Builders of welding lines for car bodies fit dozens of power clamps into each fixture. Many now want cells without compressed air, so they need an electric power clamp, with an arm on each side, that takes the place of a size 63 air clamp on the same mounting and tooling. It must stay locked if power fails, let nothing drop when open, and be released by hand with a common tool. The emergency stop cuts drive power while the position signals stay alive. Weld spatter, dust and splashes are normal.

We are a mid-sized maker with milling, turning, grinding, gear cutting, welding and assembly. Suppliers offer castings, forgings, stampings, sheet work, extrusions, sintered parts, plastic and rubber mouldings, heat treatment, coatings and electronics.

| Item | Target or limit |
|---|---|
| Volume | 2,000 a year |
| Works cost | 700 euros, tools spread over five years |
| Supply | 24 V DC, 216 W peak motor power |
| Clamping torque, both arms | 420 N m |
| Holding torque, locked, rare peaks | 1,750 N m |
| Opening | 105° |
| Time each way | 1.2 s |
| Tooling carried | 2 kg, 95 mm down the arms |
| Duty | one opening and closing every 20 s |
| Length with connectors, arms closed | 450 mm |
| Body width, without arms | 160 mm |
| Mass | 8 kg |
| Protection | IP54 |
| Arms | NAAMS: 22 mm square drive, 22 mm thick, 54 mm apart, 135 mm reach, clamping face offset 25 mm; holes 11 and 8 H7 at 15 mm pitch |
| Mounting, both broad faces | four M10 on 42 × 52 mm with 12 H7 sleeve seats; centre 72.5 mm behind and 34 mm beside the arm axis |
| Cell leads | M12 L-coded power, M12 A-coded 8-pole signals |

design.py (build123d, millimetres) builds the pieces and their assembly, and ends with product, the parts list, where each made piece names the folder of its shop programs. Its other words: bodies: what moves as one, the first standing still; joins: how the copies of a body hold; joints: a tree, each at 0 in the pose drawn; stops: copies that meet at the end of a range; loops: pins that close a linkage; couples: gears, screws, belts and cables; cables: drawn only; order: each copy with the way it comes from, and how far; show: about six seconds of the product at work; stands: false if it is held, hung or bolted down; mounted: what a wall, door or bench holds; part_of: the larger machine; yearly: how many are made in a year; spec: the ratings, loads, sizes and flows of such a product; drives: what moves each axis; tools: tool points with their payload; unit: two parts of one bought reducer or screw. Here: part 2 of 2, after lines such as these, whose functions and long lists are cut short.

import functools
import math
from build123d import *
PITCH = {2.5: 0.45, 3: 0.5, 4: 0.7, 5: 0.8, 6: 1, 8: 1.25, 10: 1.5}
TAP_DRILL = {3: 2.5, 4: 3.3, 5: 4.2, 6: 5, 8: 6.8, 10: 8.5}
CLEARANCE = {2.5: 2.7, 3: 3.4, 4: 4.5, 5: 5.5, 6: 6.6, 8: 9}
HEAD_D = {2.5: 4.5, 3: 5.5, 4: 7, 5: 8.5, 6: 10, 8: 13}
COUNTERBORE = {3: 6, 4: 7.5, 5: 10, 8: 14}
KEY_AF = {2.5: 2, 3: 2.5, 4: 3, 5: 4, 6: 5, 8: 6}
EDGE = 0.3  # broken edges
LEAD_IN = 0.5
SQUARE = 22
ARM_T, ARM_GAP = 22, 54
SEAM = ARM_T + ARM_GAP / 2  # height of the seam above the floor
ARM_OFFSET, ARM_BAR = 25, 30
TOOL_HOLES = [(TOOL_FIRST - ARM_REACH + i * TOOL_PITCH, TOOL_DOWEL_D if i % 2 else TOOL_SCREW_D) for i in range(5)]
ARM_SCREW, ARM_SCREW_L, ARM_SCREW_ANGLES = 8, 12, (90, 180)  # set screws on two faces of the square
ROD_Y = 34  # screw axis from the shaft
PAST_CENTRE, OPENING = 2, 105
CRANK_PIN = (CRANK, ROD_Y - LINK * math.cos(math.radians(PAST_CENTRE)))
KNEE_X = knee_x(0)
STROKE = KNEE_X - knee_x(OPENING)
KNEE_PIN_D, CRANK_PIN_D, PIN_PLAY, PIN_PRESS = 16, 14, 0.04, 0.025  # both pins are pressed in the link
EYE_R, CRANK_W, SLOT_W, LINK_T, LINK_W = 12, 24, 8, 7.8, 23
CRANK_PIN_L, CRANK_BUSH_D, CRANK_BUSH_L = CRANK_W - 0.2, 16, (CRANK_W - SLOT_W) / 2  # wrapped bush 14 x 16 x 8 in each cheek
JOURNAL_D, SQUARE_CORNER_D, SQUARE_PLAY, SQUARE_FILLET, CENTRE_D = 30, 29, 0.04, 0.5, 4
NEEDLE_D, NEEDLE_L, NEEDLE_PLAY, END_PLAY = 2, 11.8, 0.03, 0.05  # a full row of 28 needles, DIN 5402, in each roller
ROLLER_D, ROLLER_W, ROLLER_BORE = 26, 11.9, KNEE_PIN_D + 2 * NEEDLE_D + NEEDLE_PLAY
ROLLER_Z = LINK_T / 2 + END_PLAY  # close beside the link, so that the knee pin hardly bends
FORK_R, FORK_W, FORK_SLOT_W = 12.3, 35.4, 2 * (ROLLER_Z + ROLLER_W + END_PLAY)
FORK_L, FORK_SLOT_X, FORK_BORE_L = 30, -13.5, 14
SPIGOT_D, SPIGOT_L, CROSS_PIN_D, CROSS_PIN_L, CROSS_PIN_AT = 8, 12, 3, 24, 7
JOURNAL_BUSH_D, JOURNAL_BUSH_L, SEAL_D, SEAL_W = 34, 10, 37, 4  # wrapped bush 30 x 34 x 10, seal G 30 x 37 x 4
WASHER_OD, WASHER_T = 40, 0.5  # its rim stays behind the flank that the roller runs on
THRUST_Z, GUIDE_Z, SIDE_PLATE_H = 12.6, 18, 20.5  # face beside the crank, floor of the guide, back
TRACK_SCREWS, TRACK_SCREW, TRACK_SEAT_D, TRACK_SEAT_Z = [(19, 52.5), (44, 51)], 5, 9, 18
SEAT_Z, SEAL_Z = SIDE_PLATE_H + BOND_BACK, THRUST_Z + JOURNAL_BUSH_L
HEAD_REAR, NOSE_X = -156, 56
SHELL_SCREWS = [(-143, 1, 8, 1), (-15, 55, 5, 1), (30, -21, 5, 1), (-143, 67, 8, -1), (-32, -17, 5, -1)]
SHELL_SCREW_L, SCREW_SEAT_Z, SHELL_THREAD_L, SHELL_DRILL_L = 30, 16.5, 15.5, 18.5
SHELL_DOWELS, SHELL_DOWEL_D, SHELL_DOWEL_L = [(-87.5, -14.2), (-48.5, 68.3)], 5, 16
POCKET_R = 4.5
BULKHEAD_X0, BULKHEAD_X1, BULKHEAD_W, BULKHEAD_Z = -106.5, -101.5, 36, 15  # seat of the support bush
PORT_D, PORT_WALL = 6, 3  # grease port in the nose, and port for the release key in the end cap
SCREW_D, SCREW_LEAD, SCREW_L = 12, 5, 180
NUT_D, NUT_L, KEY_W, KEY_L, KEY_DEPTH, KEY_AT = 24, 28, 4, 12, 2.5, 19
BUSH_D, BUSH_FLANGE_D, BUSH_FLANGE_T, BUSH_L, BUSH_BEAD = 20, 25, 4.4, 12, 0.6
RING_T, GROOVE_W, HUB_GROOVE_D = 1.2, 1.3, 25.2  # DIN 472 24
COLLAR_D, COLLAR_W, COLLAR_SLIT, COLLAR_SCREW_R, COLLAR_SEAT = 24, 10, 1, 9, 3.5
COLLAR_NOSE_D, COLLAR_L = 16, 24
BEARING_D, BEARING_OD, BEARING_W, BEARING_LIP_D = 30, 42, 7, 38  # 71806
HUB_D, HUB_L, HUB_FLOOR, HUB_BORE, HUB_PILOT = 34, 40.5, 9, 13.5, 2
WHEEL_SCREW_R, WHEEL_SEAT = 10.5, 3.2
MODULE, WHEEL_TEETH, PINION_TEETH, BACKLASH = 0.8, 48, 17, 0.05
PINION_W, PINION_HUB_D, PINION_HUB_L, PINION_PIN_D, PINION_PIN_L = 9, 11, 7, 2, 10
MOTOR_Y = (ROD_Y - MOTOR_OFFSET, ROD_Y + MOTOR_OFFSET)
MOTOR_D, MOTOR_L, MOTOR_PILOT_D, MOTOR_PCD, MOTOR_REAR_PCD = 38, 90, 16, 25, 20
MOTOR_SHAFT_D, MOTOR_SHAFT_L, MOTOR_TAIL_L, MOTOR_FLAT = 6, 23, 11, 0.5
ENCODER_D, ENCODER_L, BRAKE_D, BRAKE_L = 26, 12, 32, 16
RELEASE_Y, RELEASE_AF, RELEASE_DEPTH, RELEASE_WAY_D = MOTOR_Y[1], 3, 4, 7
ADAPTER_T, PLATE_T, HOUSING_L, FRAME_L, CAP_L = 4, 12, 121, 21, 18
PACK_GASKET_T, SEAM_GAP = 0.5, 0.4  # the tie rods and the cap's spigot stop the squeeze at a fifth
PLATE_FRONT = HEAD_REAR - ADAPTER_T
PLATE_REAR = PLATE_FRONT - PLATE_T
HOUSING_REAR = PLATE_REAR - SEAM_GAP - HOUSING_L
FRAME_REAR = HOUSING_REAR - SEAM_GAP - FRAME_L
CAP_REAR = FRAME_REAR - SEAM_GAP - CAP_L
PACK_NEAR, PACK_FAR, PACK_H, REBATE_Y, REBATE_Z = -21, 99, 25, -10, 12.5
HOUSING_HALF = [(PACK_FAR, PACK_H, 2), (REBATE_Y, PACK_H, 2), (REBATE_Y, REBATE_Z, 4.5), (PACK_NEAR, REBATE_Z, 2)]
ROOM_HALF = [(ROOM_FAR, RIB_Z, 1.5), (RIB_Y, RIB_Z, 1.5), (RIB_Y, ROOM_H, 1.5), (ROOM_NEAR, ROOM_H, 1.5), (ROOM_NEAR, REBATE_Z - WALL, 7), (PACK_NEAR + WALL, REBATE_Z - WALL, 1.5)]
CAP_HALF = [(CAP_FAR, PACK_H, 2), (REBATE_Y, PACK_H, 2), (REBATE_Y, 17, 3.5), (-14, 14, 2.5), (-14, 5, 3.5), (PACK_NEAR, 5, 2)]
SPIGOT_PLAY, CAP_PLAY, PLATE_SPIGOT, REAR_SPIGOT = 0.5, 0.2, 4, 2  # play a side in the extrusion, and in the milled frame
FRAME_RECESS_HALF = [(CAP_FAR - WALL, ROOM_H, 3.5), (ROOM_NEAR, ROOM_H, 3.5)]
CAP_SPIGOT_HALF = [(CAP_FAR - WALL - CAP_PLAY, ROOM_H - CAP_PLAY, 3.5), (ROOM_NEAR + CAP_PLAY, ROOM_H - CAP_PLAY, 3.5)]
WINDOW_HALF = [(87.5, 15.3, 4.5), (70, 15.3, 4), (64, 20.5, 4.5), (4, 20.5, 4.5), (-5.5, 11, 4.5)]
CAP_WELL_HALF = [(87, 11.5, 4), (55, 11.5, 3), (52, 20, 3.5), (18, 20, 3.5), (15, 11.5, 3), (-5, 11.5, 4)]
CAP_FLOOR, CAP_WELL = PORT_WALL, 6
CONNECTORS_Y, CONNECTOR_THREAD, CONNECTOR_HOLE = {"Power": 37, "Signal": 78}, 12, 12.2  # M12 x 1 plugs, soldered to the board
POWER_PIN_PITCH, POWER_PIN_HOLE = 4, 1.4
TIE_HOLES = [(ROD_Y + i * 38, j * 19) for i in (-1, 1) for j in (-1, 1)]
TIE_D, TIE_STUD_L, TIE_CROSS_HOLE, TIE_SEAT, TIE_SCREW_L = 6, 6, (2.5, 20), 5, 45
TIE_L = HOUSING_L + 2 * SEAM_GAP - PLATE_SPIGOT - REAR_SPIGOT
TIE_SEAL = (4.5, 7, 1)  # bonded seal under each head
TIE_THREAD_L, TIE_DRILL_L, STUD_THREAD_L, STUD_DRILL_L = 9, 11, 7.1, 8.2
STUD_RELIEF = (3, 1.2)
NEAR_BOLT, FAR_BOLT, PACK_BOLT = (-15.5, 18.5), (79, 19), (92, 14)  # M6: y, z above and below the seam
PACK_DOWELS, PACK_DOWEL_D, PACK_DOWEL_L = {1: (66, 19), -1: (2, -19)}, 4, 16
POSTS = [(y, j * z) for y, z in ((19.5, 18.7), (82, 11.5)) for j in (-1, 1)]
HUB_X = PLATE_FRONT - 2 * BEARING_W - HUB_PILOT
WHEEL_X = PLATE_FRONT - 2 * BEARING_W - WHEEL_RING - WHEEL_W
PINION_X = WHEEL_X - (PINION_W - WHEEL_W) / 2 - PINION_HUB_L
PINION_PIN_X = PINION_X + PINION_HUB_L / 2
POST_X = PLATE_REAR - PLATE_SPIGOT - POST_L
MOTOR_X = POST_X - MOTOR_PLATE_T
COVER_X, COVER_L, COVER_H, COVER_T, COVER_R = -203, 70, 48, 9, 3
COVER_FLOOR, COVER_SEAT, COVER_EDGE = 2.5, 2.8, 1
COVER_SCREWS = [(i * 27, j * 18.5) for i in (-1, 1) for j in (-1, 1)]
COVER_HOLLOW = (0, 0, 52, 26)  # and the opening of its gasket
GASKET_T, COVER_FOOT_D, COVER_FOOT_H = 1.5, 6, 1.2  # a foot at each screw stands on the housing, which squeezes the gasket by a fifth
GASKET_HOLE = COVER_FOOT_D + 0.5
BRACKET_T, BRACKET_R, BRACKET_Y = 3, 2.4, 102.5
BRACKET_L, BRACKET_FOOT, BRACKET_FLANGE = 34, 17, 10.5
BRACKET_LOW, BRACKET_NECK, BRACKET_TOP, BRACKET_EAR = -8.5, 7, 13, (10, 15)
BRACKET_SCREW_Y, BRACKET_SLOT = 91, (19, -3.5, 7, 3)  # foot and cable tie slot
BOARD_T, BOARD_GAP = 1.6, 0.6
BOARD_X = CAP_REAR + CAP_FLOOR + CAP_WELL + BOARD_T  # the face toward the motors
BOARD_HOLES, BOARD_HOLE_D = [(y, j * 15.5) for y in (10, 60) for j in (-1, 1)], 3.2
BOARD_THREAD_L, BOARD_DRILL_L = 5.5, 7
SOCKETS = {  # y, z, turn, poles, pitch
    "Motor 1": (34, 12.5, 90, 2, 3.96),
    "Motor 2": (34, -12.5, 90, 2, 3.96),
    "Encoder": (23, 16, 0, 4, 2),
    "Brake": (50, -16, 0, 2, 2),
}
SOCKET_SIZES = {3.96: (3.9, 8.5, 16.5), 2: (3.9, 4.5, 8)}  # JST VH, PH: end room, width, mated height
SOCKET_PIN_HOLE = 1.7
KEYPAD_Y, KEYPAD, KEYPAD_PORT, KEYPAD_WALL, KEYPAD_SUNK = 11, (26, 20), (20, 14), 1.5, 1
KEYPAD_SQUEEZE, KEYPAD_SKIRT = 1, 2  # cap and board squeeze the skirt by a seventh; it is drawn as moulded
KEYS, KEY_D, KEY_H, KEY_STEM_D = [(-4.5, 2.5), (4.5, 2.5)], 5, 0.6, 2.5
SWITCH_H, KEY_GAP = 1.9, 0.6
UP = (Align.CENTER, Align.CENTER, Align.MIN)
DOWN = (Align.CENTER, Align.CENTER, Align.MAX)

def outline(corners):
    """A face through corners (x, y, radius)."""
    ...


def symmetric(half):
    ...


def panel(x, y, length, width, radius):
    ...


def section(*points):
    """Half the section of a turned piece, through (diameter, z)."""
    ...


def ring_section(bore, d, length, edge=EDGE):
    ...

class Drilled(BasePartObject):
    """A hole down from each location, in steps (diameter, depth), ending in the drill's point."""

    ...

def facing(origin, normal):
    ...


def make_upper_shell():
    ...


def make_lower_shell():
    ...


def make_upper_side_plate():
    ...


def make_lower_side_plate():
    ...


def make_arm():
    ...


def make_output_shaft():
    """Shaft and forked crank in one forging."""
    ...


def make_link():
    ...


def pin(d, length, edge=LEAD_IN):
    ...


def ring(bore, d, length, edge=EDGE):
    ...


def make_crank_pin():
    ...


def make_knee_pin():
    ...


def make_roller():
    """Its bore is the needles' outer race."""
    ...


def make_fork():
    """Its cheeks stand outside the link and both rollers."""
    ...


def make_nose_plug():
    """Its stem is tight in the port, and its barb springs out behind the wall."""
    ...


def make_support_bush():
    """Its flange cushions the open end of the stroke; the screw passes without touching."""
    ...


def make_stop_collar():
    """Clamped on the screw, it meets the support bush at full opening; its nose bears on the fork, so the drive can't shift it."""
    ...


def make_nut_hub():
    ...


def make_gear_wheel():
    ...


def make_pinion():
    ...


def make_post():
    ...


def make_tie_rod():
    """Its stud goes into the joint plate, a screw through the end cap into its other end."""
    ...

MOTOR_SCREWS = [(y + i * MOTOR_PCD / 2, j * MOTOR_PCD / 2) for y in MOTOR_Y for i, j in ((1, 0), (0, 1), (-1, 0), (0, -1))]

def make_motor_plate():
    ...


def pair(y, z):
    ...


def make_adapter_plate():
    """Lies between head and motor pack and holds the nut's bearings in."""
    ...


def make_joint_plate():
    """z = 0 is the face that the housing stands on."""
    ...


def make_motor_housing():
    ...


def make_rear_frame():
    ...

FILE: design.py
def make_end_cap():
    with BuildPart() as cap:
        extrude(symmetric(CAP_HALF), CAP_L)
        extrude(Pos(0, 0, CAP_L) * symmetric(CAP_SPIGOT_HALF), REAR_SPIGOT)
        chamfer(cap.faces().sort_by(Axis.Z)[-1].edges(), EDGE)
        extrude(Pos(0, 0, CAP_FLOOR + CAP_WELL) * symmetric(WINDOW_HALF), CAP_L, mode=Mode.SUBTRACT)
        extrude(Pos(0, 0, CAP_FLOOR) * symmetric(CAP_WELL_HALF), CAP_WELL, mode=Mode.SUBTRACT)
        extrude(panel(KEYPAD_Y, 0, *KEYPAD_PORT, 3.5), CAP_FLOOR, mode=Mode.SUBTRACT)
        with Locations(*[(y, 0) for y in CONNECTORS_Y.values()]):
            Hole(CONNECTOR_HOLE / 2)
        with Locations((RELEASE_Y, 0)):
            Hole(PORT_D / 2)
        with Locations(*[facing((*at, 0), (0, 0, -1)) for at in TIE_HOLES]):
            Drilled((COUNTERBORE[4], TIE_SEAT), (CLEARANCE[4], CAP_L + REAR_SPIGOT))
        with Locations(*[(*at, CAP_FLOOR + CAP_WELL) for at in BOARD_HOLES]):
            Drilled((3, BOARD_THREAD_L), (TAP_DRILL[3], BOARD_DRILL_L))
    return cap.part


def pack_gasket(outside, inside):
    with BuildPart() as gasket:
        extrude(symmetric(outside), PACK_GASKET_T)
        extrude(symmetric(inside), PACK_GASKET_T, mode=Mode.SUBTRACT)
    return gasket.part


def make_housing_gasket():
    return pack_gasket(HOUSING_HALF, ROOM_HALF)


def make_cap_gasket():
    return pack_gasket(CAP_HALF, FRAME_RECESS_HALF)


def make_side_cover():
    with BuildPart() as cover:
        extrude(panel(0, 0, COVER_L, COVER_H, COVER_R), COVER_T)
        chamfer(cover.faces().sort_by(Axis.Z)[-1].edges(), COVER_EDGE)
        with Locations(*COVER_SCREWS):
            Cylinder(COVER_FOOT_D / 2, COVER_FOOT_H, align=DOWN)
        extrude(panel(*COVER_HOLLOW, POCKET_R), COVER_T - COVER_FLOOR, mode=Mode.SUBTRACT)
        with Locations(*[(*at, COVER_T) for at in COVER_SCREWS]):
            Drilled((COUNTERBORE[3], COVER_T - COVER_SEAT), (CLEARANCE[3], COVER_T + COVER_FOOT_H))
    return cover.part


def make_cover_gasket():
    with BuildPart() as gasket:
        extrude(panel(0, 0, COVER_L - 1, COVER_H - 1, COVER_R), GASKET_T)
        extrude(panel(*COVER_HOLLOW, POCKET_R), GASKET_T, mode=Mode.SUBTRACT)
        with Locations(*COVER_SCREWS):
            Hole(GASKET_HOLE / 2)
    return gasket.part


def bracket_side_view(x0, x1):
    return outline([(x0, BRACKET_LOW, 0), (x1, BRACKET_LOW, 0), (x1, BRACKET_TOP, 0), (BRACKET_EAR[1], BRACKET_TOP, 3), (BRACKET_EAR[0], BRACKET_NECK, 2), (x0, BRACKET_NECK, 0)])


def make_cable_bracket():
    t, inner, outer = BRACKET_T, BRACKET_R, BRACKET_R + BRACKET_T
    bent = outline([(0, BRACKET_FOOT, 0), (0, 0, outer), (BRACKET_L - t, 0, inner), (BRACKET_L - t, -BRACKET_FLANGE, 0),
                    (BRACKET_L, -BRACKET_FLANGE, 0), (BRACKET_L, t, outer), (t, t, inner), (t, BRACKET_FOOT, 0)])
    with BuildPart() as bracket:
        extrude(Plane.XZ * bent, BRACKET_TOP, both=True)
        extrude(bracket_side_view(-1, BRACKET_L + 1), 2 * BRACKET_FOOT, both=True, mode=Mode.INTERSECT)
        with Locations(facing((t, 0, BRACKET_Y - BRACKET_SCREW_Y), (1, 0, 0))):
            Drilled((CLEARANCE[4], t))
        with BuildSketch():
            with Locations(BRACKET_SLOT[:2]):
                SlotOverall(*BRACKET_SLOT[2:])
        extrude(amount=t, mode=Mode.SUBTRACT)
    return bracket.part


def board_outline():
    with BuildSketch() as flat:
        add(symmetric(WINDOW_HALF))
        offset(amount=-BOARD_GAP)
    return flat.face()


def make_control_board():
    with BuildPart() as board:
        extrude(board_outline(), BOARD_T, dir=(0, 0, 1))
        with Locations(*BOARD_HOLES):
            Hole(BOARD_HOLE_D / 2)
        with Locations((RELEASE_Y, 0)):
            Hole(RELEASE_WAY_D / 2)
        with Locations((CONNECTORS_Y["Power"], 0)):
            with GridLocations(POWER_PIN_PITCH, POWER_PIN_PITCH, 2, 2):
                Hole(POWER_PIN_HOLE / 2)
        for y, z, _, poles, pitch in (SOCKETS[name] for name in ("Motor 1", "Motor 2")):  # the heavy sockets' pins
            with Locations((y, -z)):
                with GridLocations(0, pitch, 1, poles):
                    Hole(SOCKET_PIN_HOLE / 2)
    return board.part


def make_keypad():
    """Two jog keys and the lamps' window, in translucent silicone; its skirt stands on the board and seals the cap's port."""
    well = KEYPAD_SQUEEZE + CAP_WELL
    top, stem = well + CAP_FLOOR - KEYPAD_SUNK, KEYPAD_SQUEEZE + SWITCH_H + KEY_GAP
    inside = lambda size, wall: [s - 2 * wall for s in size]
    with BuildPart() as keypad:
        extrude(panel(0, 0, *KEYPAD, 3.5), well)
        extrude(Pos(0, 0, well) * panel(0, 0, *KEYPAD_PORT, 3.5), top - well)
        extrude(panel(0, 0, *inside(KEYPAD, KEYPAD_SKIRT), 1.5), well - KEYPAD_WALL, mode=Mode.SUBTRACT)
        extrude(panel(0, 0, *inside(KEYPAD_PORT, KEYPAD_WALL), 2), top - 1, mode=Mode.SUBTRACT)
        with BuildSketch(Plane.XY.offset(top)):
            with Locations(*KEYS):
                Circle(KEY_D / 2)
        extrude(amount=KEY_H)
        with BuildSketch(Plane.XY.offset(stem)):
            with Locations(*KEYS):
                Circle(KEY_STEM_D / 2)
        extrude(amount=top - stem)
    return keypad.part


# ================================================================ Bought parts
def hex_socket(across, z, depth):
    return Solid.extrude(Face(Wire.make_polygon([Vector(across / math.sqrt(3), 0, z).rotate(Axis.Z, 60 * k) for k in range(6)])), (0, 0, -depth))


def make_cap_screw(m, length):
    head = HEAD_D[m]
    with BuildPart() as screw:
        revolve(section((0, -length), (0.8 * m, -length), (m, 0.1 * m - length), (m, 0), (head, 0), (head, 0.9 * m), (head - 0.2 * m, m), (0, m)), Axis.Z)
        add(hex_socket(KEY_AF[m], m, 0.55 * m), mode=Mode.SUBTRACT)
    return screw.part


def make_countersunk_screw(length):
    with BuildPart() as screw:
        revolve(section((0, -length), (2.4, -length), (3, 0.3 - length), (3, -1.86), (6.72, 0), (0, 0)), Axis.Z)
        add(hex_socket(2, 0, 1.3), mode=Mode.SUBTRACT)
    return screw.part


def make_set_screw(m, length):
    with BuildPart() as screw:
        revolve(section((0, -length), (0.8 * m, -length), (m, 0.1 * m - length), (m, 0), (0, 0)), Axis.Z)
        add(hex_socket(m / 2, 0, m / 2), mode=Mode.SUBTRACT)
    return screw.part


def make_spring_pin(d, length):
    wall, slot = 0.2 * d, 0.12 * d
    with BuildPart() as part:
        with Locations((0, 0, -length / 2)):
            Cylinder(d / 2, length)
            chamfer(part.edges().filter_by(GeomType.CIRCLE), wall, wall / 2)
            Cylinder(d / 2 - wall, length, mode=Mode.SUBTRACT)
        with Locations((0, -d / 2, -length / 2)):
            Box(slot, d, length, mode=Mode.SUBTRACT)
    return part.part


def make_circlip():
    """A retaining ring sprung into the hub's groove, with two lugs at the gap."""
    r, width, lug, gap = HUB_GROOVE_D / 2, 2.2, 4, 3.6
    with BuildPart() as clip:
        with BuildSketch():
            Circle(r)
            Circle(r - width, mode=Mode.SUBTRACT)
            with PolarLocations(r - lug / 2, 2, 180 - 20, 80):
                Circle(lug / 2 - 0.05)
                Circle(1, mode=Mode.SUBTRACT)
            Rectangle(HUB_GROOVE_D, gap, align=(Align.MAX, Align.CENTER), mode=Mode.SUBTRACT)
        extrude(amount=RING_T)
    return clip.part


def make_key():
    with BuildPart() as key:
        with BuildSketch():
            SlotOverall(KEY_L, KEY_W)
        extrude(amount=KEY_W)
    return key.part


def make_journal_bush():
    return ring(JOURNAL_D + 0.05, JOURNAL_BUSH_D, JOURNAL_BUSH_L, LEAD_IN)


def make_crank_bush():
    return ring(CRANK_PIN_D + PIN_PLAY, CRANK_BUSH_D, CRANK_BUSH_L)


def make_needle_ring():
    return ring(KNEE_PIN_D + NEEDLE_PLAY, ROLLER_BORE, NEEDLE_L)


def make_tie_seal():
    return ring(*TIE_SEAL, 0.1)


def make_shaft_seal():
    with BuildPart() as seal:
        revolve(section((SEAL_D, 0), (SEAL_D, SEAL_W), (JOURNAL_D + 1.5, SEAL_W), (JOURNAL_D - 0.2, 1.5), (JOURNAL_D + 1, 0.8),
                        (JOURNAL_D + 3, SEAL_W - 1), (SEAL_D - 2, SEAL_W - 1), (SEAL_D - 2, 0)), Axis.Z)
    return seal.part


def make_thrust_washer():
    with BuildPart() as washer:
        Cylinder(WASHER_OD / 2, WASHER_T, align=UP)
        Hole(JOURNAL_D / 2 + 0.05)
    return washer.part


def make_bearing_ring(outer):
    """One ring of an angular contact bearing; the inner one carries the balls."""
    middle, ball = (BEARING_D + BEARING_OD) / 4, 3
    with BuildPart() as part:
        revolve(ring_section(BEARING_LIP_D - 0.2, BEARING_OD, BEARING_W) if outer else ring_section(BEARING_D, HUB_D + 0.2, BEARING_W), Axis.Z)
        with Locations((0, 0, BEARING_W / 2)):
            if outer:
                Torus(middle, ball / 2 + 0.03, mode=Mode.SUBTRACT)
            else:
                with PolarLocations(middle, 20):
                    Sphere(ball / 2)
    return part.part


def make_ball_screw():
    """Rolled screw; z = 0 is the shoulder of its machined end."""
    with BuildPart() as screw:
        revolve(section((0, -SCREW_L), (SCREW_D - 2, -SCREW_L), (SCREW_D, 1 - SCREW_L), (SCREW_D, 0), (SPIGOT_D - 0.02, 0), (SPIGOT_D - 0.02, SPIGOT_L - LEAD_IN),
                        (SPIGOT_D - 1, SPIGOT_L), (0, SPIGOT_L)), Axis.Z)
        with Locations(facing((0, 0, CROSS_PIN_AT), (1, 0, 0))):
            Hole(CROSS_PIN_D / 2)
    return screw.part


def make_ball_nut():
    with BuildPart() as nut:
        revolve(ring_section(SCREW_D + 0.1, NUT_D, NUT_L, LEAD_IN), Axis.Z)
        with BuildSketch(Plane((NUT_D / 2, 0, KEY_AT), x_dir=(0, 0, 1), z_dir=(1, 0, 0))):
            SlotOverall(KEY_L, KEY_W)
        extrude(amount=-KEY_DEPTH, mode=Mode.SUBTRACT)
    return nut.part


MOTOR_LEAD_R = MOTOR_D / 2 - 1.5
ARMATURE_D, ARMATURE_L = 24, 64


def make_motor():
    """z = 0 is the mounting face; the leads leave at the rear, on +x."""
    with BuildPart() as motor:
        revolve(section((MOTOR_SHAFT_D + 0.06, 2), (MOTOR_PILOT_D - 2 * LEAD_IN, 2), (MOTOR_PILOT_D, 2 - LEAD_IN), (MOTOR_PILOT_D, 0), (MOTOR_D - 1, 0), (MOTOR_D, -0.5), (MOTOR_D, -MOTOR_L), (MOTOR_SHAFT_D + 0.06, -MOTOR_L)), Axis.Z)
        with Locations((0, 0, -MOTOR_L / 2)):
            Cylinder(ARMATURE_D / 2 + 0.5, ARMATURE_L + 2, mode=Mode.SUBTRACT)
        with PolarLocations(MOTOR_PCD / 2, 4):
            Drilled((3, 5))
        with Locations(*[facing((0, j * MOTOR_REAR_PCD / 2, -MOTOR_L), (0, 0, -1)) for j in (-1, 1)]):
            Drilled((2.5, 5))
    return motor.part


def make_motor_shaft():
    with BuildPart() as shaft:
        with Locations((0, 0, MOTOR_SHAFT_L)):
            Cylinder(MOTOR_SHAFT_D / 2, MOTOR_SHAFT_L + MOTOR_L + MOTOR_TAIL_L, align=DOWN)
        with Locations(facing((0, 0, PINION_PIN_X - MOTOR_X), (1, 0, 0))):
            Hole(PINION_PIN_D / 2)
        add(hex_socket(RELEASE_AF, RELEASE_DEPTH - MOTOR_L - MOTOR_TAIL_L, RELEASE_DEPTH), mode=Mode.SUBTRACT)
        with Locations((0, 0, -MOTOR_L / 2)):
            Cylinder(ARMATURE_D / 2, ARMATURE_L)
        with Locations((MOTOR_SHAFT_D - MOTOR_FLAT, 0, -MOTOR_L - 1)):
            Box(MOTOR_SHAFT_D, MOTOR_SHAFT_D, MOTOR_TAIL_L, align=DOWN, mode=Mode.SUBTRACT)
    return shaft.part


def make_tail_housing(d, length, bore=0):
    """Body of the encoder or the brake: it stands on the motor's rear face."""
    with BuildPart() as body:
        revolve(section((14.2, 0), (d, 0), (d, length - LEAD_IN), (d - 1, length), (bore, length), (bore, MOTOR_TAIL_L + 0.3), (14.2, MOTOR_TAIL_L + 0.3)), Axis.Z)
        with Locations(*[(0, j * MOTOR_REAR_PCD / 2) for j in (-1, 1)]):
            Hole(CLEARANCE[2.5] / 2)
    return body.part


def make_tail_hub():
    """Hub of the code disc or the brake disc, on the flat of the motor's rear shaft."""
    with BuildPart() as hub:
        with BuildSketch():
            Circle(MOTOR_SHAFT_D / 2)
            with Locations((MOTOR_SHAFT_D - MOTOR_FLAT, 0)):
                Rectangle(MOTOR_SHAFT_D, MOTOR_SHAFT_D, mode=Mode.SUBTRACT)
        flat = extrude(amount=MOTOR_TAIL_L - 1, mode=Mode.PRIVATE)
        Cylinder(7, MOTOR_TAIL_L - 1, align=UP)
        add(flat, mode=Mode.SUBTRACT)
    return hub.part


CONNECTOR_L, CONNECTOR_FLANGE_D, CONNECTOR_NUT_AF, CONNECTOR_NUT_T = 15, 16, 15, 3


def make_connector(poles):
    """M12 x 1 plug for a board (IEC 61076-2); z = 0 is the face of its flange, which seals inside the panel with its own O-ring."""
    foot, mouth, floor = 11, 9.5, CONNECTOR_L - 9
    with BuildPart() as plug:
        revolve(section((0, -CAP_WELL), (foot, -CAP_WELL), (foot, -CAP_WELL / 2), (CONNECTOR_FLANGE_D, -CAP_WELL / 2), (CONNECTOR_FLANGE_D, 0), (CONNECTOR_THREAD, 0),
                        (CONNECTOR_THREAD, CONNECTOR_L - LEAD_IN), (CONNECTOR_THREAD - 2 * LEAD_IN, CONNECTOR_L), (mouth, CONNECTOR_L), (mouth, floor), (0, floor)), Axis.Z)
        with Locations((0, 0, floor)):
            with PolarLocations(2.7, poles):
                Cylinder(0.5, 6.5, align=UP)
            with Locations((0, 4.6)):
                Box(1.2, 1, 8, align=UP)  # coding key
    return plug.part


def make_connector_nut():
    with BuildPart() as nut:
        with BuildSketch():
            RegularPolygon(CONNECTOR_NUT_AF / 2, 6, major_radius=False, rotation=30)
            Circle(CONNECTOR_THREAD / 2, mode=Mode.SUBTRACT)
        extrude(amount=CONNECTOR_NUT_T)
    return nut.part


def make_socket(name):
    """A board header with its latched plug in it."""
    poles, pitch = SOCKETS[name][3:]
    ends, width, height = SOCKET_SIZES[pitch]
    length = (poles - 1) * pitch + ends
    with BuildPart() as socket:
        Box(length, width, 0.55 * height, align=UP)
        Box(length - 0.6, width - 1.6, height, align=UP)
        with Locations((0, width / 2 - 0.6, 0)):
            Box(length / 3, 1.2, 0.85 * height, align=UP)  # latch and key
    return socket.part


# ================================================================ Assembly
def at(x, y, z=0):
    return Vector(x, y, SEAM + z)


def level(x=0, y=0, z=0, side=1):
    """The piece's z along the shaft, upward on side 1 and downward on side -1."""
    return Plane(at(x, y, side * z), x_dir=(1, 0, 0), z_dir=(0, 0, side)).location


def ahead(x, y=0, z=0, turn=0):
    """The piece's z toward the nose, its x along y."""
    return Plane(at(x, y, z), x_dir=(0, 1, 0), z_dir=(1, 0, 0)).location * Rot(0, 0, turn)


def astern(x, y=0, z=0, turn=0):
    """The piece's z toward the rear, its x along y."""
    return Plane(at(x, y, z), x_dir=(0, 1, 0), z_dir=(-1, 0, 0)).location * Rot(0, 0, turn)


def beside(x, y, z=0):
    """The piece's z out of the far narrow face."""
    return Plane(at(x, y, z), x_dir=(1, 0, 0), z_dir=(0, 1, 0)).location


def inward(x, y):
    """The piece's z away from the far narrow face."""
    return Plane(at(x, y), x_dir=(1, 0, 0), z_dir=(0, -1, 0)).location


SIDES = (1, -1)
MOTOR_TURN = (180, 0)  # each pinion turns a tooth gap toward the wheel
MOTOR_REAR = MOTOR_X - MOTOR_L
COVER_Y = PACK_FAR + COVER_FOOT_H
COLLAR_X = KNEE_X - FORK_L - COLLAR_L
NUT_X = HUB_X + HUB_FLOOR
GASKET_SINK = (PACK_GASKET_T - SEAM_GAP) / 2  # the gaskets are drawn as cut
TIE_HEAD_X = CAP_REAR + TIE_SEAT - TIE_SEAL[2]

if __name__ == "__main__":
    arm_places = [level(z=ARM_GAP / 2), level(z=-SEAM)]
    pinion_places = [ahead(PINION_X, y, 0, turn) for y, turn in zip(MOTOR_Y, MOTOR_TURN)]
    shell_screw = {m: make_cap_screw(m, SHELL_SCREW_L) for m in (5, 8)}
    bolts = {m: [level(x, y, SCREW_SEAT_Z, side) for x, y, size, side in SHELL_SCREWS if size == m] for m in (5, 8)}
    on_board = {name: ahead(BOARD_X, y, z, turn) for name, (y, z, turn, _, _) in SOCKETS.items()}
    arm, roller, pinion, post, tie_rod = make_arm(), make_roller(), make_pinion(), make_post(), make_tie_rod()
    journal_bush, seal, washer = make_journal_bush(), make_shaft_seal(), make_thrust_washer()
    crank_bush, needles, pinion_pin = make_crank_bush(), make_needle_ring(), make_spring_pin(PINION_PIN_D, PINION_PIN_L)
    plug, housing_gasket, tie_seal = make_nose_plug(), make_housing_gasket(), make_tie_seal()
    outer_ring, inner_ring, motor, motor_shaft = make_bearing_ring(True), make_bearing_ring(False), make_motor(), make_motor_shaft()
    screw = functools.cache(make_cap_screw)
    arm_screw, motor_screw, connector_nut = make_set_screw(ARM_SCREW, ARM_SCREW_L), make_countersunk_screw(10), make_connector_nut()
    shell_dowel, pack_dowel, tail_hub, motor_socket = pin(SHELL_DOWEL_D, SHELL_DOWEL_L), pin(PACK_DOWEL_D, PACK_DOWEL_L, 0.4), make_tail_hub(), make_socket("Motor 1")

    assembly = Compound(children=[
        level() * make_lower_shell(),  # Lower shell-1
        level() * make_upper_shell(),  # Upper shell-1
        level() * make_lower_side_plate(),  # Lower side plate-1
        level() * make_upper_side_plate(),  # Upper side plate-1
        *[level(z=THRUST_Z, side=s) * journal_bush for s in SIDES],  # Journal bush
        *[level(z=SEAL_Z, side=s) * seal for s in SIDES],  # Shaft seal
        *[level(z=THRUST_Z - WASHER_T, side=s) * washer for s in SIDES],  # Thrust washer
        *[level(x, y, TRACK_SEAT_Z, -1) * shell_screw[TRACK_SCREW] for x, y in TRACK_SCREWS],  # Track screw
        *[level(x, y, -SHELL_DOWEL_L / 2) * shell_dowel for x, y in SHELL_DOWELS],  # Shell dowel
        *[place * shell_screw[8] for place in bolts[8]],  # Base screw
        *[place * shell_screw[5] for place in bolts[5]],  # Nose screw
        ahead(NOSE_X, ROD_Y) * plug,  # Nose plug-1
        level() * make_output_shaft(),  # Output shaft-1
        *[place * arm for place in arm_places],  # Arm
        *[place * Rot(0, 0, a) * facing(((SQUARE - SQUARE_PLAY) / 2 + ARM_SCREW_L, 0, ARM_T / 2), (1, 0, 0)) * arm_screw for place in arm_places for a in ARM_SCREW_ANGLES],  # Arm screw
        *[level(*CRANK_PIN, SLOT_W / 2, s) * crank_bush for s in SIDES],  # Crank bush
        level(*CRANK_PIN, -CRANK_PIN_L / 2) * make_crank_pin(),  # Crank pin-1
        level(*CRANK_PIN) * Rot(0, 0, 90 - PAST_CENTRE) * make_link(),  # Link-1
        level(KNEE_X, ROD_Y, -FORK_W / 2) * make_knee_pin(),  # Knee pin-1
        *[level(KNEE_X, ROD_Y, ROLLER_Z, s) * roller for s in SIDES],  # Roller
        *[level(KNEE_X, ROD_Y, ROLLER_Z + (ROLLER_W - NEEDLE_L) / 2, s) * needles for s in SIDES],  # Needle ring
        level(KNEE_X, ROD_Y) * make_fork(),  # Fork-1
        beside(KNEE_X - FORK_L + CROSS_PIN_AT, ROD_Y + CROSS_PIN_L / 2) * make_spring_pin(CROSS_PIN_D, CROSS_PIN_L),  # Fork pin-1
        ahead(KNEE_X - FORK_L, ROD_Y) * make_ball_screw(),  # Ball screw-1
        ahead(COLLAR_X, ROD_Y) * make_stop_collar(),  # Stop collar-1
        level(COLLAR_X + COLLAR_W / 2, ROD_Y + COLLAR_SCREW_R, COLLAR_SEAT) * screw(3, 10),  # Collar screw-1
        astern(BULKHEAD_X1 + BUSH_FLANGE_T, ROD_Y) * make_support_bush(),  # Support bush-1
        ahead(NUT_X, ROD_Y) * make_ball_nut(),  # Ball nut-1
        beside(NUT_X + KEY_AT, ROD_Y + NUT_D / 2 - KEY_DEPTH) * make_key(),  # Nut key-1
        ahead(HUB_X, ROD_Y) * make_nut_hub(),  # Nut hub-1
        ahead(NUT_X + NUT_L + 0.05, ROD_Y) * make_circlip(),  # Nut ring-1
        *[ahead(PLATE_FRONT - k * BEARING_W, ROD_Y) * outer_ring for k in (1, 2)],  # Thrust bearing outer ring
        *[ahead(PLATE_FRONT - k * BEARING_W, ROD_Y) * inner_ring for k in (1, 2)],  # Thrust bearing inner ring
        ahead(WHEEL_X, ROD_Y) * make_gear_wheel(),  # Gear wheel-1
        *[astern(WHEEL_X + WHEEL_SEAT, ROD_Y + s * WHEEL_SCREW_R) * screw(3, 10) for s in SIDES],  # Wheel screw
        ahead(PLATE_FRONT) * make_adapter_plate(),  # Adapter plate-1
        *[astern(PLATE_FRONT, *p) * screw(6, 14) for p in pair(*FAR_BOLT)],  # Adapter screw
        *[ahead(HEAD_REAR - (ADAPTER_T + PACK_DOWEL_L) / 2, *p) * pack_dowel for p in PACK_DOWELS.values()],  # Pack dowel
        ahead(PLATE_REAR) * make_joint_plate(),  # Joint plate-1
        *[astern(PLATE_REAR, *p) * screw(6, 25) for p in pair(*NEAR_BOLT)],  # Near pack screw
        *[ahead(HEAD_REAR, *p) * screw(6, 14) for p in pair(*PACK_BOLT)],  # Far pack screw
        *[ahead(POST_X, *p) * post for p in POSTS],  # Post
        ahead(MOTOR_X) * make_motor_plate(),  # Motor plate-1
        *[astern(MOTOR_X, *p) * screw(3, 30) for p in POSTS],  # Post screw
        *[ahead(MOTOR_X, y, 0, 180 - turn) * motor for y, turn in zip(MOTOR_Y, MOTOR_TURN)],  # Motor
        *[ahead(MOTOR_X, y, 0, turn) * motor_shaft for y, turn in zip(MOTOR_Y, MOTOR_TURN)],  # Motor shaft
        *[ahead(POST_X, *p) * motor_screw for p in MOTOR_SCREWS],  # Motor screw
        *[place * pinion for place in pinion_places],  # Pinion
        *[beside(PINION_PIN_X, y + PINION_PIN_L / 2) * pinion_pin for y in MOTOR_Y],  # Pinion pin
        astern(MOTOR_REAR, MOTOR_Y[0]) * make_tail_housing(ENCODER_D, ENCODER_L),  # Encoder-1
        astern(MOTOR_REAR - 1, MOTOR_Y[0], 0, MOTOR_TURN[0]) * tail_hub,  # Encoder disc-1
        *[astern(MOTOR_REAR - ENCODER_L, *p) * screw(2.5, 16) for p in pair(MOTOR_Y[0], MOTOR_REAR_PCD / 2)],  # Encoder screw
        astern(MOTOR_REAR, MOTOR_Y[1]) * make_tail_housing(BRAKE_D, BRAKE_L, RELEASE_WAY_D),  # Brake-1
        astern(MOTOR_REAR - 1, MOTOR_Y[1], 0, MOTOR_TURN[1]) * tail_hub,  # Brake disc-1
        *[astern(MOTOR_REAR - BRAKE_L, *p) * screw(2.5, 20) for p in pair(MOTOR_Y[1], MOTOR_REAR_PCD / 2)],  # Brake screw
        *[ahead(PLATE_REAR - PLATE_SPIGOT - TIE_L, *p) * tie_rod for p in TIE_HOLES],  # Tie rod
        ahead(HOUSING_REAR) * make_motor_housing(),  # Motor housing-1
        *[ahead(x - SEAM_GAP - GASKET_SINK) * housing_gasket for x in (PLATE_REAR, HOUSING_REAR)],  # Housing gasket
        ahead(FRAME_REAR) * make_rear_frame(),  # Rear frame-1
        ahead(FRAME_REAR - SEAM_GAP - GASKET_SINK) * make_cap_gasket(),  # Cap gasket-1
        ahead(CAP_REAR) * make_end_cap(),  # End cap-1
        astern(CAP_REAR, RELEASE_Y) * plug,  # Release plug-1
        *[ahead(TIE_HEAD_X, *p) * tie_seal for p in TIE_HOLES],  # Tie seal
        *[astern(TIE_HEAD_X, *p) * screw(4, TIE_SCREW_L) for p in TIE_HOLES],  # Tie screw
        astern(BOARD_X) * make_control_board(),  # Control board-1
        *[ahead(BOARD_X, *p) * screw(3, 6) for p in BOARD_HOLES],  # Board screw
        astern(BOARD_X - BOARD_T + KEYPAD_SQUEEZE / 2, KEYPAD_Y) * make_keypad(),  # Keypad-1
        astern(CAP_REAR + CAP_FLOOR, CONNECTORS_Y["Power"]) * make_connector(5),  # Power connector-1
        astern(CAP_REAR + CAP_FLOOR, CONNECTORS_Y["Signal"]) * make_connector(8),  # Signal connector-1
        *[astern(CAP_REAR, y) * connector_nut for y in CONNECTORS_Y.values()],  # Connector nut

        *[on_board[name] * motor_socket for name in ("Motor 1", "Motor 2")],  # Motor socket
        on_board["Encoder"] * make_socket("Encoder"),  # Encoder socket-1
        on_board["Brake"] * make_socket("Brake"),  # Brake socket-1
        beside(COVER_X, PACK_FAR) * make_cover_gasket(),  # Cover gasket-1
        beside(COVER_X, COVER_Y) * make_side_cover(),  # Side cover-1
        *[beside(COVER_X + x, COVER_Y + COVER_SEAT, z) * screw(3, 8) for x, z in COVER_SCREWS],  # Cover screw
        inward(HEAD_REAR, BRACKET_Y) * make_cable_bracket(),  # Cable bracket-1
        ahead(HEAD_REAR + BRACKET_T, BRACKET_SCREW_Y) * screw(4, 16),  # Bracket screw-1
    ])


# ================================================================ Product
def made(folder, material, finish, **more):
    return {"folder": folder, "material": material, "finish": finish, **more}


def bought(name, material, finish, grams, **more):
    return {"bought": name, "material": material, "finish": finish, "grams": grams, **more}


def black(name):
    return {"bought": name, "finish": "blackened steel"}


def copies(name, count=2):
    return [f"{name}-{k + 1}" for k in range(count)]


def thread(d, start, end, male=False, pitch=None):
    return {"male": male, "d": d, "pitch": pitch or PITCH[d], "from": list(start), "to": list(end)}


def put(names, way=None, travel=30):
    names = [names] if isinstance(names, str) else names
    return {"put": names, "from": way, "travel": travel} if way else {"put": names}


FRONT, REAR, NEAR, FAR, ABOVE, BELOW = [1, 0, 0], [-1, 0, 0], [0, -1, 0], [0, 1, 0], [0, 0, 1], [0, 0, -1]
GEAR_RATIO = WHEEL_TEETH / PINION_TEETH
MOTOR_RATED, MOTOR_PEAK, EFFICIENCY = 0.2, 0.28, 0.85  # N m of each motor; gears and ball screw together
CLAMPING_TORQUE, HOLDING_TORQUE = 420, 1750  # N m on both arms: within the knee's last three degrees before dead centre, and locked
THRUST_PER_NM = 2 * GEAR_RATIO * EFFICIENCY * 2 * math.pi * 1000 / SCREW_LEAD

MOTOR = "brushed DC motor 38 x 90, 24 V, 1.1 ohm, 3600 rpm idle, 0.2 N m, 0.28 N m at 4.5 A, shaft with cross hole and hex socket"
ENCODER = "absolute multi-turn encoder 26 x 12, without battery, 12 + 12 bit, SSI, 5 V"
BRAKE = "spring-applied brake 0.15 N m, 24 V 3 W, 32 x 16, open back"
BALL_SCREW = "ball screw 12 x 5 with cylindrical nut 24 x 28, thread 180 long, end machined, 5 kN"
THRUST_BEARING = "angular contact ball bearing 71806, 30 x 42 x 7"
MOTOR_THREADS = [thread(3, (i * MOTOR_PCD / 2, j * MOTOR_PCD / 2, 0), (i * MOTOR_PCD / 2, j * MOTOR_PCD / 2, -5)) for i, j in ((1, 0), (0, 1), (-1, 0), (0, -1))]
MOTOR_THREADS += [thread(2.5, (0, j * MOTOR_REAR_PCD / 2, -MOTOR_L), (0, j * MOTOR_REAR_PCD / 2, 5 - MOTOR_L)) for j in SIDES]
PANEL_THREAD = [thread(CONNECTOR_THREAD, (0, 0, 0), (0, 0, CONNECTOR_L), True, 1)]


def on_frame(*points):
    return [["frame", list(at(*p)), list(way)] for p, way in points]


def plug_top(name):
    y, z, _, _, pitch = SOCKETS[name]
    return (BOARD_X + SOCKET_SIZES[pitch][2], y, z), REAR


def from_motor(k):
    """The leads leave each motor's rear face on the side toward the screw."""
    side = SIDES[k]
    return (MOTOR_REAR, MOTOR_Y[k] + side * MOTOR_LEAD_R * math.cos(math.radians(15)), side * MOTOR_LEAD_R * math.sin(math.radians(15))), REAR


def u_turn(x, start, end, way):
    """A lead that runs along way turns back at x, from one place (y, z) to another."""
    across = Vector(0, *end) - Vector(0, *start)
    apex = Vector(x + way[0] * across.length / 2, *start) + across / 2
    return [((x, *start), way), (tuple(apex), tuple(across.normalized())), ((x, *end), [-w for w in way])]


def motor_lead(k):
    """It folds into the gap between the motors, above or below the screw's tail."""
    side, (start, _) = SIDES[k], from_motor(k)
    out, back = (ROD_Y - side * 4.5, side * 19), (ROD_Y + side * 6, side * 7.5)
    return [*u_turn(MOTOR_REAR, start[1:], out, REAR), *u_turn(MOTOR_REAR + 20, out, back, FRONT), plug_top(f"Motor {k + 1}")]


ENCODER_LOOP_X, BRAKE_LOOP_X = MOTOR_REAR - ENCODER_L - 6, MOTOR_REAR - BRAKE_L - 5

product = {
    "name": "Electric power clamp, size 63, 24 V DC, two arms",
    "yearly": 2000,
    "part_of": "car body welding fixture",
    "mounted": ["Lower shell-1"],
    "stands": False,
    "pieces": {
        "Lower shell": made("lower_shell", "aluminium A380", "aluminium"),
        "Upper shell": made("upper_shell", "aluminium A380", "aluminium"),
        "Lower side plate": made("lower_side_plate", "alloy steel 42CrMo4", "steel"),
        "Upper side plate": made("upper_side_plate", "alloy steel 42CrMo4", "steel"),
        "Arm": made("arm", "alloy steel 42CrMo4", "grey steel"),
        "Output shaft": made("output_shaft", "alloy steel 42CrMo4", "steel"),
        "Link": made("link", "case-hardening steel 16MnCr5", "steel"),
        "Crank pin": made("crank_pin", "bearing steel 100Cr6", "steel"),
        "Knee pin": made("knee_pin", "bearing steel 100Cr6", "steel"),
        "Roller": made("roller", "bearing steel 100Cr6", "steel"),
        "Fork": made("fork", "alloy steel 42CrMo4", "steel"),
        "Nose plug": made("nose_plug", "TPE", "#b9a64a plastic"),
        "Release plug": made("nose_plug", "TPE", "#b9a64a plastic"),
        "Support bush": made("support_bush", "TPU", "black plastic"),
        "Stop collar": made("stop_collar", "steel C45", "steel"),
        "Nut hub": made("nut_hub", "alloy steel 42CrMo4", "steel"),
        "Gear wheel": made("gear_wheel", "alloy steel 42CrMo4", "steel"),
        "Pinion": made("pinion", "case-hardening steel 16MnCr5", "steel"),
        "Post": made("post", "free-cutting steel 11SMnPb30", "steel"),
        "Tie rod": made("tie_rod", "free-cutting steel 11SMnPb30", "steel", threads=[thread(4, (0, 0, TIE_L + STUD_RELIEF[1]), (0, 0, TIE_L + TIE_STUD_L), True)]),
        "Motor plate": made("motor_plate", "aluminium 6061-T6", "aluminium"),
        "Adapter plate": made("adapter_plate", "mild steel S235", "blackened steel"),
        "Joint plate": made("joint_plate", "aluminium 6061-T6", "aluminium", threads=[thread(4, (*p, -PLATE_SPIGOT), (*p, STUD_THREAD_L - PLATE_SPIGOT)) for p in TIE_HOLES]),
        "Motor housing": made("motor_housing", "aluminium 6063-T6", "grey anodised aluminium"),
        "Rear frame": made("rear_frame", "aluminium 6061-T6", "aluminium"),
        "End cap": made("end_cap", "aluminium 6061-T6", "aluminium"),
        "Side cover": made("side_cover", "aluminium 6061-T6", "black anodised aluminium"),
        "Cover gasket": made("cover_gasket", "rubber NBR", "black rubber"),
        "Housing gasket": made("housing_gasket", "rubber NBR", "grey rubber"),
        "Cap gasket": made("cap_gasket", "rubber NBR", "grey rubber"),
        "Cable bracket": made("cable_bracket", "structural steel S355", "blackened steel"),
        "Control board": made("control_board", "FR4", "green plastic"),
        "Keypad": made("keypad", "silicone", "clear"),
        "Motor": bought(MOTOR, "steel", "zinc steel", 370, threads=MOTOR_THREADS),
        "Motor shaft": bought(MOTOR, "steel", "steel", 180),
        "Encoder": bought(ENCODER, "PBT", "black plastic", 10),
        "Encoder disc": bought(ENCODER, "aluminium", "aluminium", 3),
        "Brake": bought(BRAKE, "steel", "zinc steel", 70),
        "Brake disc": bought(BRAKE, "steel", "steel", 10),
        "Ball screw": bought(BALL_SCREW, "bearing steel", "bright steel", 140),
        "Ball nut": bought(BALL_SCREW, "bearing steel", "grey steel", 65),
        "Journal bush": bought("wrapped composite bush 30 x 34 x 10, ISO 3547", "steel, bronze and PTFE", "zinc steel", 15),
        "Crank bush": bought("wrapped composite bush 14 x 16 x 8, ISO 3547", "steel, bronze and PTFE", "zinc steel", 2.8),
        "Needle ring": bought("full complement needle bearing 16 x 20 x 11.8 without rings, 28 needles DIN 5402, 25 kN static", "bearing steel", "bright steel", 8.1),
        "Thrust bearing outer ring": bought(THRUST_BEARING, "bearing steel", "bright steel", 12),
        "Thrust bearing inner ring": bought(THRUST_BEARING, "bearing steel", "bright steel", 13),
        "Shaft seal": bought("shaft seal G 30 x 37 x 4, NBR", "rubber NBR", "black rubber", 3),
        "Thrust washer": bought("shim ring 30 x 40 x 0.5", "spring steel", "steel", 2.1),
        "Tie seal": bought("bonded seal M4, 4.5 x 7 x 1, nitrile", "steel", "zinc steel", 0.15),
        "Nut ring": bought("bore circlip DIN 472 24 x 1.2, groove 25.2 x 1.3", "spring steel", "blackened steel", 1.4, flexible=True),
        "Nut key": bought("parallel key DIN6885 A 4 x 4 x 12, steel C45", "steel C45", "bright steel", 1.4),
        "Fork pin": bought("slotted spring pin ISO 8752 3 x 24, heavy duty, 6.32 kN", "spring steel", "blackened steel", 0.8),
        "Pinion pin": bought("slotted spring pin ISO 8752 2 x 10, heavy duty, 2.82 kN", "spring steel", "blackened steel", 0.15),
        "Power connector": bought("M12 board plug with O-ring, L-coded, 4 poles and earth on its shell, 63 V 16 A", "brass", "nickel", 12, threads=PANEL_THREAD),
        "Signal connector": bought("M12 board plug with O-ring, A-coded, 8 poles, 30 V 2 A", "brass", "nickel", 12, threads=PANEL_THREAD),
        "Connector nut": bought("panel nut M12 x 1, 15 across flats", "brass", "nickel", 2.1, threads=[thread(CONNECTOR_THREAD, (0, 0, 0), (0, 0, CONNECTOR_NUT_T), pitch=1)]),
        "Motor socket": bought("JST VH header B2P-VH with plug, 2 poles, 10 A", "PA66", "white plastic", 1.3),
        "Encoder socket": bought("JST PH header B4B-PH with plug, 4 poles, 2 A", "PA66", "white plastic", 0.4),
        "Brake socket": bought("JST PH header B2B-PH with plug, 2 poles, 2 A", "PA66", "white plastic", 0.3),
        "Shell dowel": {"bought": "ISO2338 5x16"},
        "Pack dowel": {"bought": "ISO2338 4x16"},
        "Base screw": {"bought": "ISO4762 M8x30", "finish": "#27506e paint"},
        "Nose screw": black("ISO4762 M5x30"),
        "Track screw": black("ISO4762 M5x30"),
        "Arm screw": black("ISO4026 M8x12"),
        "Collar screw": black("ISO4762 M3x10"),
        "Wheel screw": black("ISO4762 M3x10"),
        "Adapter screw": black("ISO4762 M6x14"),
        "Near pack screw": black("ISO4762 M6x25"),
        "Far pack screw": black("ISO4762 M6x14"),
        "Post screw": black("ISO4762 M3x30"),
        "Motor screw": black("ISO10642 M3x10"),
        "Encoder screw": black("ISO4762 M2.5x16"),
        "Brake screw": black("ISO4762 M2.5x20"),
        "Tie screw": black("ISO4762 M4x45"),
        "Board screw": black("ISO4762 M3x6"),
        "Cover screw": black("ISO4762 M3x8"),
        "Bracket screw": black("ISO4762 M4x16"),
    },
    "bodies": {
        "frame": ["Lower shell-1"],
        "rod": ["Ball screw-1", "Fork-1", "Fork pin-1", "Stop collar-1", "Collar screw-1"],
        "link": ["Link-1", "Crank pin-1", "Knee pin-1"],
        "arm": ["Output shaft-1", *copies("Crank bush"), *copies("Arm"), *copies("Arm screw", 4)],
        "upper roller": ["Roller-1", "Needle ring-1"],
        "lower roller": ["Roller-2", "Needle ring-2"],
        "nut": ["Ball nut-1", "Nut key-1", "Nut hub-1", "Nut ring-1", "Gear wheel-1", *copies("Wheel screw"), *copies("Thrust bearing inner ring")],
        "rotor 1": ["Motor shaft-1", "Pinion-1", "Pinion pin-1", "Encoder disc-1"],
        "rotor 2": ["Motor shaft-2", "Pinion-2", "Pinion pin-2", "Brake disc-1"],
    },
    "joins": [
        # Each side plate lies form-locked in its pocket, bedded in epoxy
        *[[f"{half} side plate-1", f"{half} shell-1", "glue"] for half in ("Upper", "Lower")],
        *[[f"{piece}-{k}", f"{half} {seat}-1", "press"] for k, half in ((1, "Upper"), (2, "Lower")) for piece, seat in (("Journal bush", "side plate"), ("Shaft seal", "shell"))],
        # The dowels are a light drive fit, and lie captive between two blind holes
        *[[dowel, "Lower shell-1", "press"] for dowel in copies("Shell dowel")],
        ["Pack dowel-1", "Upper shell-1", "press"], ["Pack dowel-2", "Lower shell-1", "press"],
        ["Nose plug-1", "Lower shell-1", "snap"], ["Release plug-1", "End cap-1", "snap"],
        ["Crank pin-1", "Link-1", "press"], ["Knee pin-1", "Link-1", "press"], *[[bush, "Output shaft-1", "press"] for bush in copies("Crank bush")],
        ["Fork pin-1", "Fork-1", "press"], *[[f"Pinion pin-{k}", f"Pinion-{k}", "press"] for k in (1, 2)],
        ["Stop collar-1", "Ball screw-1", "clamp"],
        # Both hubs are pushed on the flat of the shaft, which drives them; their housings keep them on
        ["Encoder disc-1", "Motor shaft-1", "press"], ["Brake disc-1", "Motor shaft-2", "press"],
        *[[socket, "Control board-1", "solder"] for socket in ("Power connector-1", "Signal connector-1", *copies("Motor socket"), "Encoder socket-1", "Brake socket-1")],
    ],
    "joints": [
        {"name": "stroke", "type": "slide", "on": "frame", "moves": "rod", "at": at(KNEE_X, ROD_Y), "axis": REAR, "range": [0, STROKE]},
        {"name": "arm", "type": "hinge", "on": "frame", "moves": "arm", "at": at(0, 0), "axis": ABOVE, "range": [-0.1, OPENING + 0.1]},
        {"name": "link", "type": "hinge", "on": "arm", "moves": "link", "at": at(*CRANK_PIN), "axis": ABOVE},
        {"name": "upper roller", "type": "hinge", "on": "rod", "moves": "upper roller", "at": at(KNEE_X, ROD_Y, ROLLER_Z), "axis": ABOVE},
        {"name": "lower roller", "type": "hinge", "on": "rod", "moves": "lower roller", "at": at(KNEE_X, ROD_Y, -ROLLER_Z), "axis": ABOVE},
        {"name": "nut", "type": "hinge", "on": "frame", "moves": "nut", "at": at(PLATE_FRONT - BEARING_W, ROD_Y), "axis": FRONT},
        *[{"name": f"motor {k + 1}", "type": "hinge", "on": "frame", "moves": f"rotor {k + 1}", "at": at(MOTOR_X, y), "axis": FRONT} for k, y in enumerate(MOTOR_Y)],
    ],
    "loops": [{"between": ["link", "rod"], "at": at(KNEE_X, ROD_Y), "axis": ABOVE}],
    "couples": [
        {"follows": "nut", "drive": "stroke", "ratio": 360 / SCREW_LEAD, "between": ["Ball nut-1", "Ball screw-1"], "unit": True},
        *[{"follows": f"{half} roller", "drive": "stroke", "ratio": -360 / (math.pi * ROLLER_D), "between": [f"Roller-{k}", f"{half.title()} side plate-1"], "friction": True} for k, half in ((1, "upper"), (2, "lower"))],
        *[{"follows": f"motor {k}", "drive": "nut", "ratio": -GEAR_RATIO, "between": [f"Pinion-{k}", "Gear wheel-1"]} for k in (1, 2)],
    ],
    "stops": [
        {"joint": "stroke", "at": 0, "between": ["Roller-1", "Upper side plate-1"]},
        {"joint": "stroke", "at": STROKE, "between": ["Stop collar-1", "Support bush-1"]},
    ],
    # The speed holds in the swing, up to 0.5 kN; at the rated thrust it is 90 mm/s.
    "drives": [{"joint": "stroke", "by": ["Motor-1", "Motor shaft-1"], "rated": round(MOTOR_RATED * THRUST_PER_NM, -2), "peak": round(MOTOR_PEAK * THRUST_PER_NM, -2), "speed": 100, "brake": True}],
    "tools": [{"on": "Arm-1", "at": at(ARM_OFFSET, TOOL_HOLES[2][0], SEAM - ARM_T / 2), "payload_kg": 2}],
    # Power connector, as on L-coded supplies: pin 1 is 24 V for the logic and pin 3 its 0 V, pin 4 the switched 24 V for the motors and pin 2 its 0 V.
    # Motor rail: 24 V, 9 A peak, from the cell's safety contactor, so that its emergency stop cuts the drive;
    #   power connector, 10 A fuse, blocking diode, a bridge driver for each motor that limits its current to 4.5 A, a motor lead to each.
    # Brake: 24 V, 0.13 A, taken ahead of the blocking diode, so that the running motors can't feed it; low-side transistor, Zener clamp, brake lead.
    #   It closes when the rail is cut; the controller senses that too, and shorts the motors.
    # Logic rail: 24 V, 0.03 A, unswitched and fused in the cell, by the same connector; 5 V converter for the controller and, by the encoder lead, the encoder.
    # The encoder knows the stroke after a power cut or a release by hand. "Closed" is signalled only past dead centre, and the last 3 mm to each stop are run at 20 mm/s.
    # Commands open and close, signals opened and closed: signal connector, four optocouplers, two short-circuit-proof PNP outputs of 0.2 A.
    # Earth: from the power connector's shell through end cap and tie rods to the head. The jog keys and lamps sit on the board.
    # Each lead has a loop, so that the end cap with its board comes 45 mm off while plugged in.
    "cables": [
        *[{"name": f"motor lead {k + 1}", "d": 2.5, "finish": "red plastic", "through": on_frame(*motor_lead(k))} for k in (0, 1)],
        {"name": "encoder lead", "d": 2, "finish": "grey plastic",
         "through": on_frame(((MOTOR_REAR - ENCODER_L, 14, 3), REAR), *[((ENCODER_LOOP_X, y, z), way) for y, z, way in (
             (14, 9.5, ABOVE), (7, 16.5, NEAR), (0, 9.5, BELOW), (0, -4, BELOW), (11.5, -15.5, FAR), (23, -4, ABOVE), (23, 9.5, ABOVE))], plug_top("Encoder"))},
        {"name": "brake lead", "d": 1.6, "finish": "black plastic",
         "through": on_frame(((MOTOR_REAR - BRAKE_L, 69, 1), REAR), ((BRAKE_LOOP_X, 69, 6), ABOVE), ((BRAKE_LOOP_X, 57.5, 17.5), NEAR), ((BRAKE_LOOP_X + 1, 46, 6), BELOW),
                             ((BRAKE_LOOP_X + 2, 48, -10.5), BELOW), plug_top("Brake"))},
    ],
    # All screws go in with medium thread locker, which also seals the holes that run through; the shells' seam and both faces of the adapter plate get flange sealant.
    # Knee lever, screw and gears are packed with lithium EP grease without solids, which is renewed through the nose and the hatch.
    # The needles come greased round a plastic sleeve, which the knee pin pushes out. The leads are plugged in before the end cap is closed
    "order": [
        put("Lower shell-1"),
        {"group": "lower bearing", "steps": [put("Lower side plate-1"), put("Journal bush-2", BELOW)]}, put("@lower bearing", ABOVE),
        put(["Thrust washer-2", *copies("Shell dowel")], ABOVE),
        {"group": "knee lever", "steps": [
            put(["Ball screw-1", "Ball nut-1"]), put("Nut key-1", FAR), put("Nut hub-1", REAR, 60), put("Nut ring-1", FRONT, 170), put("Support bush-1", FRONT, 150),
            put("Stop collar-1", FRONT, 50), put("Collar screw-1", ABOVE), put("Fork-1", FRONT), put("Fork pin-1", FAR),
            {"group": "crank", "steps": [put("Output shaft-1"), put("Crank bush-1", ABOVE, 60), put("Crank bush-2", BELOW, 60), put("Link-1", FRONT), put("Crank pin-1", ABOVE, 70)]},
            put("@crank", NEAR, 40),
            *[{"group": f"roller {k}", "steps": [put(f"Roller-{k}"), put(f"Needle ring-{k}", ABOVE)]} for k in (1, 2)], put("@roller 1", FAR), put("@roller 2", FAR),
            put("Knee pin-1", ABOVE, 40), put("Thrust washer-1", ABOVE, 50)]},
        put("@knee lever", ABOVE, 80),
        {"group": "upper half", "steps": [
            put("Upper shell-1"), {"group": "upper bearing", "steps": [put("Upper side plate-1"), put("Journal bush-1", ABOVE)]}, put("@upper bearing", BELOW)]},
        put("@upper half", ABOVE, 60), put(["Base screw-1", "Nose screw-1", "Nose screw-2"], ABOVE, 50), put(["Base screw-2", "Nose screw-3", *copies("Track screw")], BELOW, 50),
        put("Shaft seal-1", ABOVE), put("Shaft seal-2", BELOW),
        put("Nose plug-1", FRONT), put(copies("Pack dowel"), REAR), put("Adapter plate-1", REAR), put(copies("Adapter screw"), REAR),
        {"group": "bearing plate", "steps": [put("Joint plate-1"), *[put([f"Thrust bearing outer ring-{k}", f"Thrust bearing inner ring-{k}"], FRONT) for k in (2, 1)]]},
        put("@bearing plate", REAR), put(copies("Near pack screw"), REAR), put(copies("Far pack screw"), FRONT),
        put("Gear wheel-1", REAR), put(copies("Wheel screw"), REAR), put(copies("Post", 4), REAR),
        {"group": "motors", "steps": [
            put("Motor plate-1"), *[put([f"Motor-{k}", f"Motor shaft-{k}"], REAR) for k in (1, 2)], put(copies("Motor screw", 8), FRONT),
            put(copies("Pinion"), FRONT), put("Pinion pin-1", NEAR, 15), put("Pinion pin-2", FAR, 15),
            put(["Encoder-1", "Encoder disc-1"], REAR), put(copies("Encoder screw"), REAR), put(["Brake-1", "Brake disc-1"], REAR), put(copies("Brake screw"), REAR)]},
        put("@motors", REAR), put(copies("Post screw", 4), REAR, 120),
        put(copies("Tie rod", 4), REAR, 140), put("Housing gasket-1", REAR, 150), put("Motor housing-1", REAR, 150),
        {"group": "rear frame", "steps": [put("Rear frame-1"), put("Housing gasket-2", FRONT)]}, put("@rear frame", REAR),
        put("Cover gasket-1", FAR), put("Side cover-1", FAR), put(copies("Cover screw", 4), FAR),
        {"group": "controller", "steps": [
            put("End cap-1"), put("Keypad-1", FRONT),
            {"group": "board", "steps": [
                put("Control board-1"), put([*copies("Motor socket"), "Encoder socket-1", "Brake socket-1"], FRONT), put(["Power connector-1", "Signal connector-1"], REAR)]},
            put("@board", FRONT, 40), put(copies("Connector nut"), REAR), put(copies("Board screw", 4), FRONT), put("Cap gasket-1", FRONT), put("Release plug-1", REAR)]},
        put("@controller", REAR), put(copies("Tie seal", 4), REAR), put(copies("Tie screw", 4), REAR, 55), put("Cable bracket-1", FAR), put("Bracket screw-1", FRONT, 20),
        put("Arm-1", ABOVE), put("Arm-2", BELOW), put(["Arm screw-1", "Arm screw-3"], FAR), put(["Arm screw-2", "Arm screw-4"], REAR),
    ],
    "show": [
        {"move": {"stroke": STROKE}, "seconds": 1.2}, {"move": {"stroke": STROKE}, "seconds": 0.5},
        {"move": {"stroke": 0}, "seconds": 1.2}, {"move": {"stroke": 0}, "seconds": 0.7},
        {"move": {"stroke": STROKE}, "seconds": 1.2}, {"move": {"stroke": 0}, "seconds": 1.2},
    ],
    "spec": {
        "grams": 6800,
        "size": [403, None, 2 * SEAM],  # over the connectors
        "volts": 24,
        "watts": 216,  # peak; the motors run about two seconds in each welding cycle
        "mates": [["Upper shell-1", "M10"], ["Lower shell-1", "M10"]],
        # The arms swing with little torque; the clamping torque is reached only close to dead centre
        "work": [{"drive": "stroke", "by": "motor", "out": "arm", "travel": OPENING, "newtons": 1000 * CLAMPING_TORQUE, "rated": round(MOTOR_PEAK * THRUST_PER_NM, -2)}],
        # The holding limit is for rare peaks at rest: 25 kN on each roller and journal, which the side plates carry
        "loads": [{"joint": "arm", "newton_metres": HOLDING_TORQUE}],
    },
}
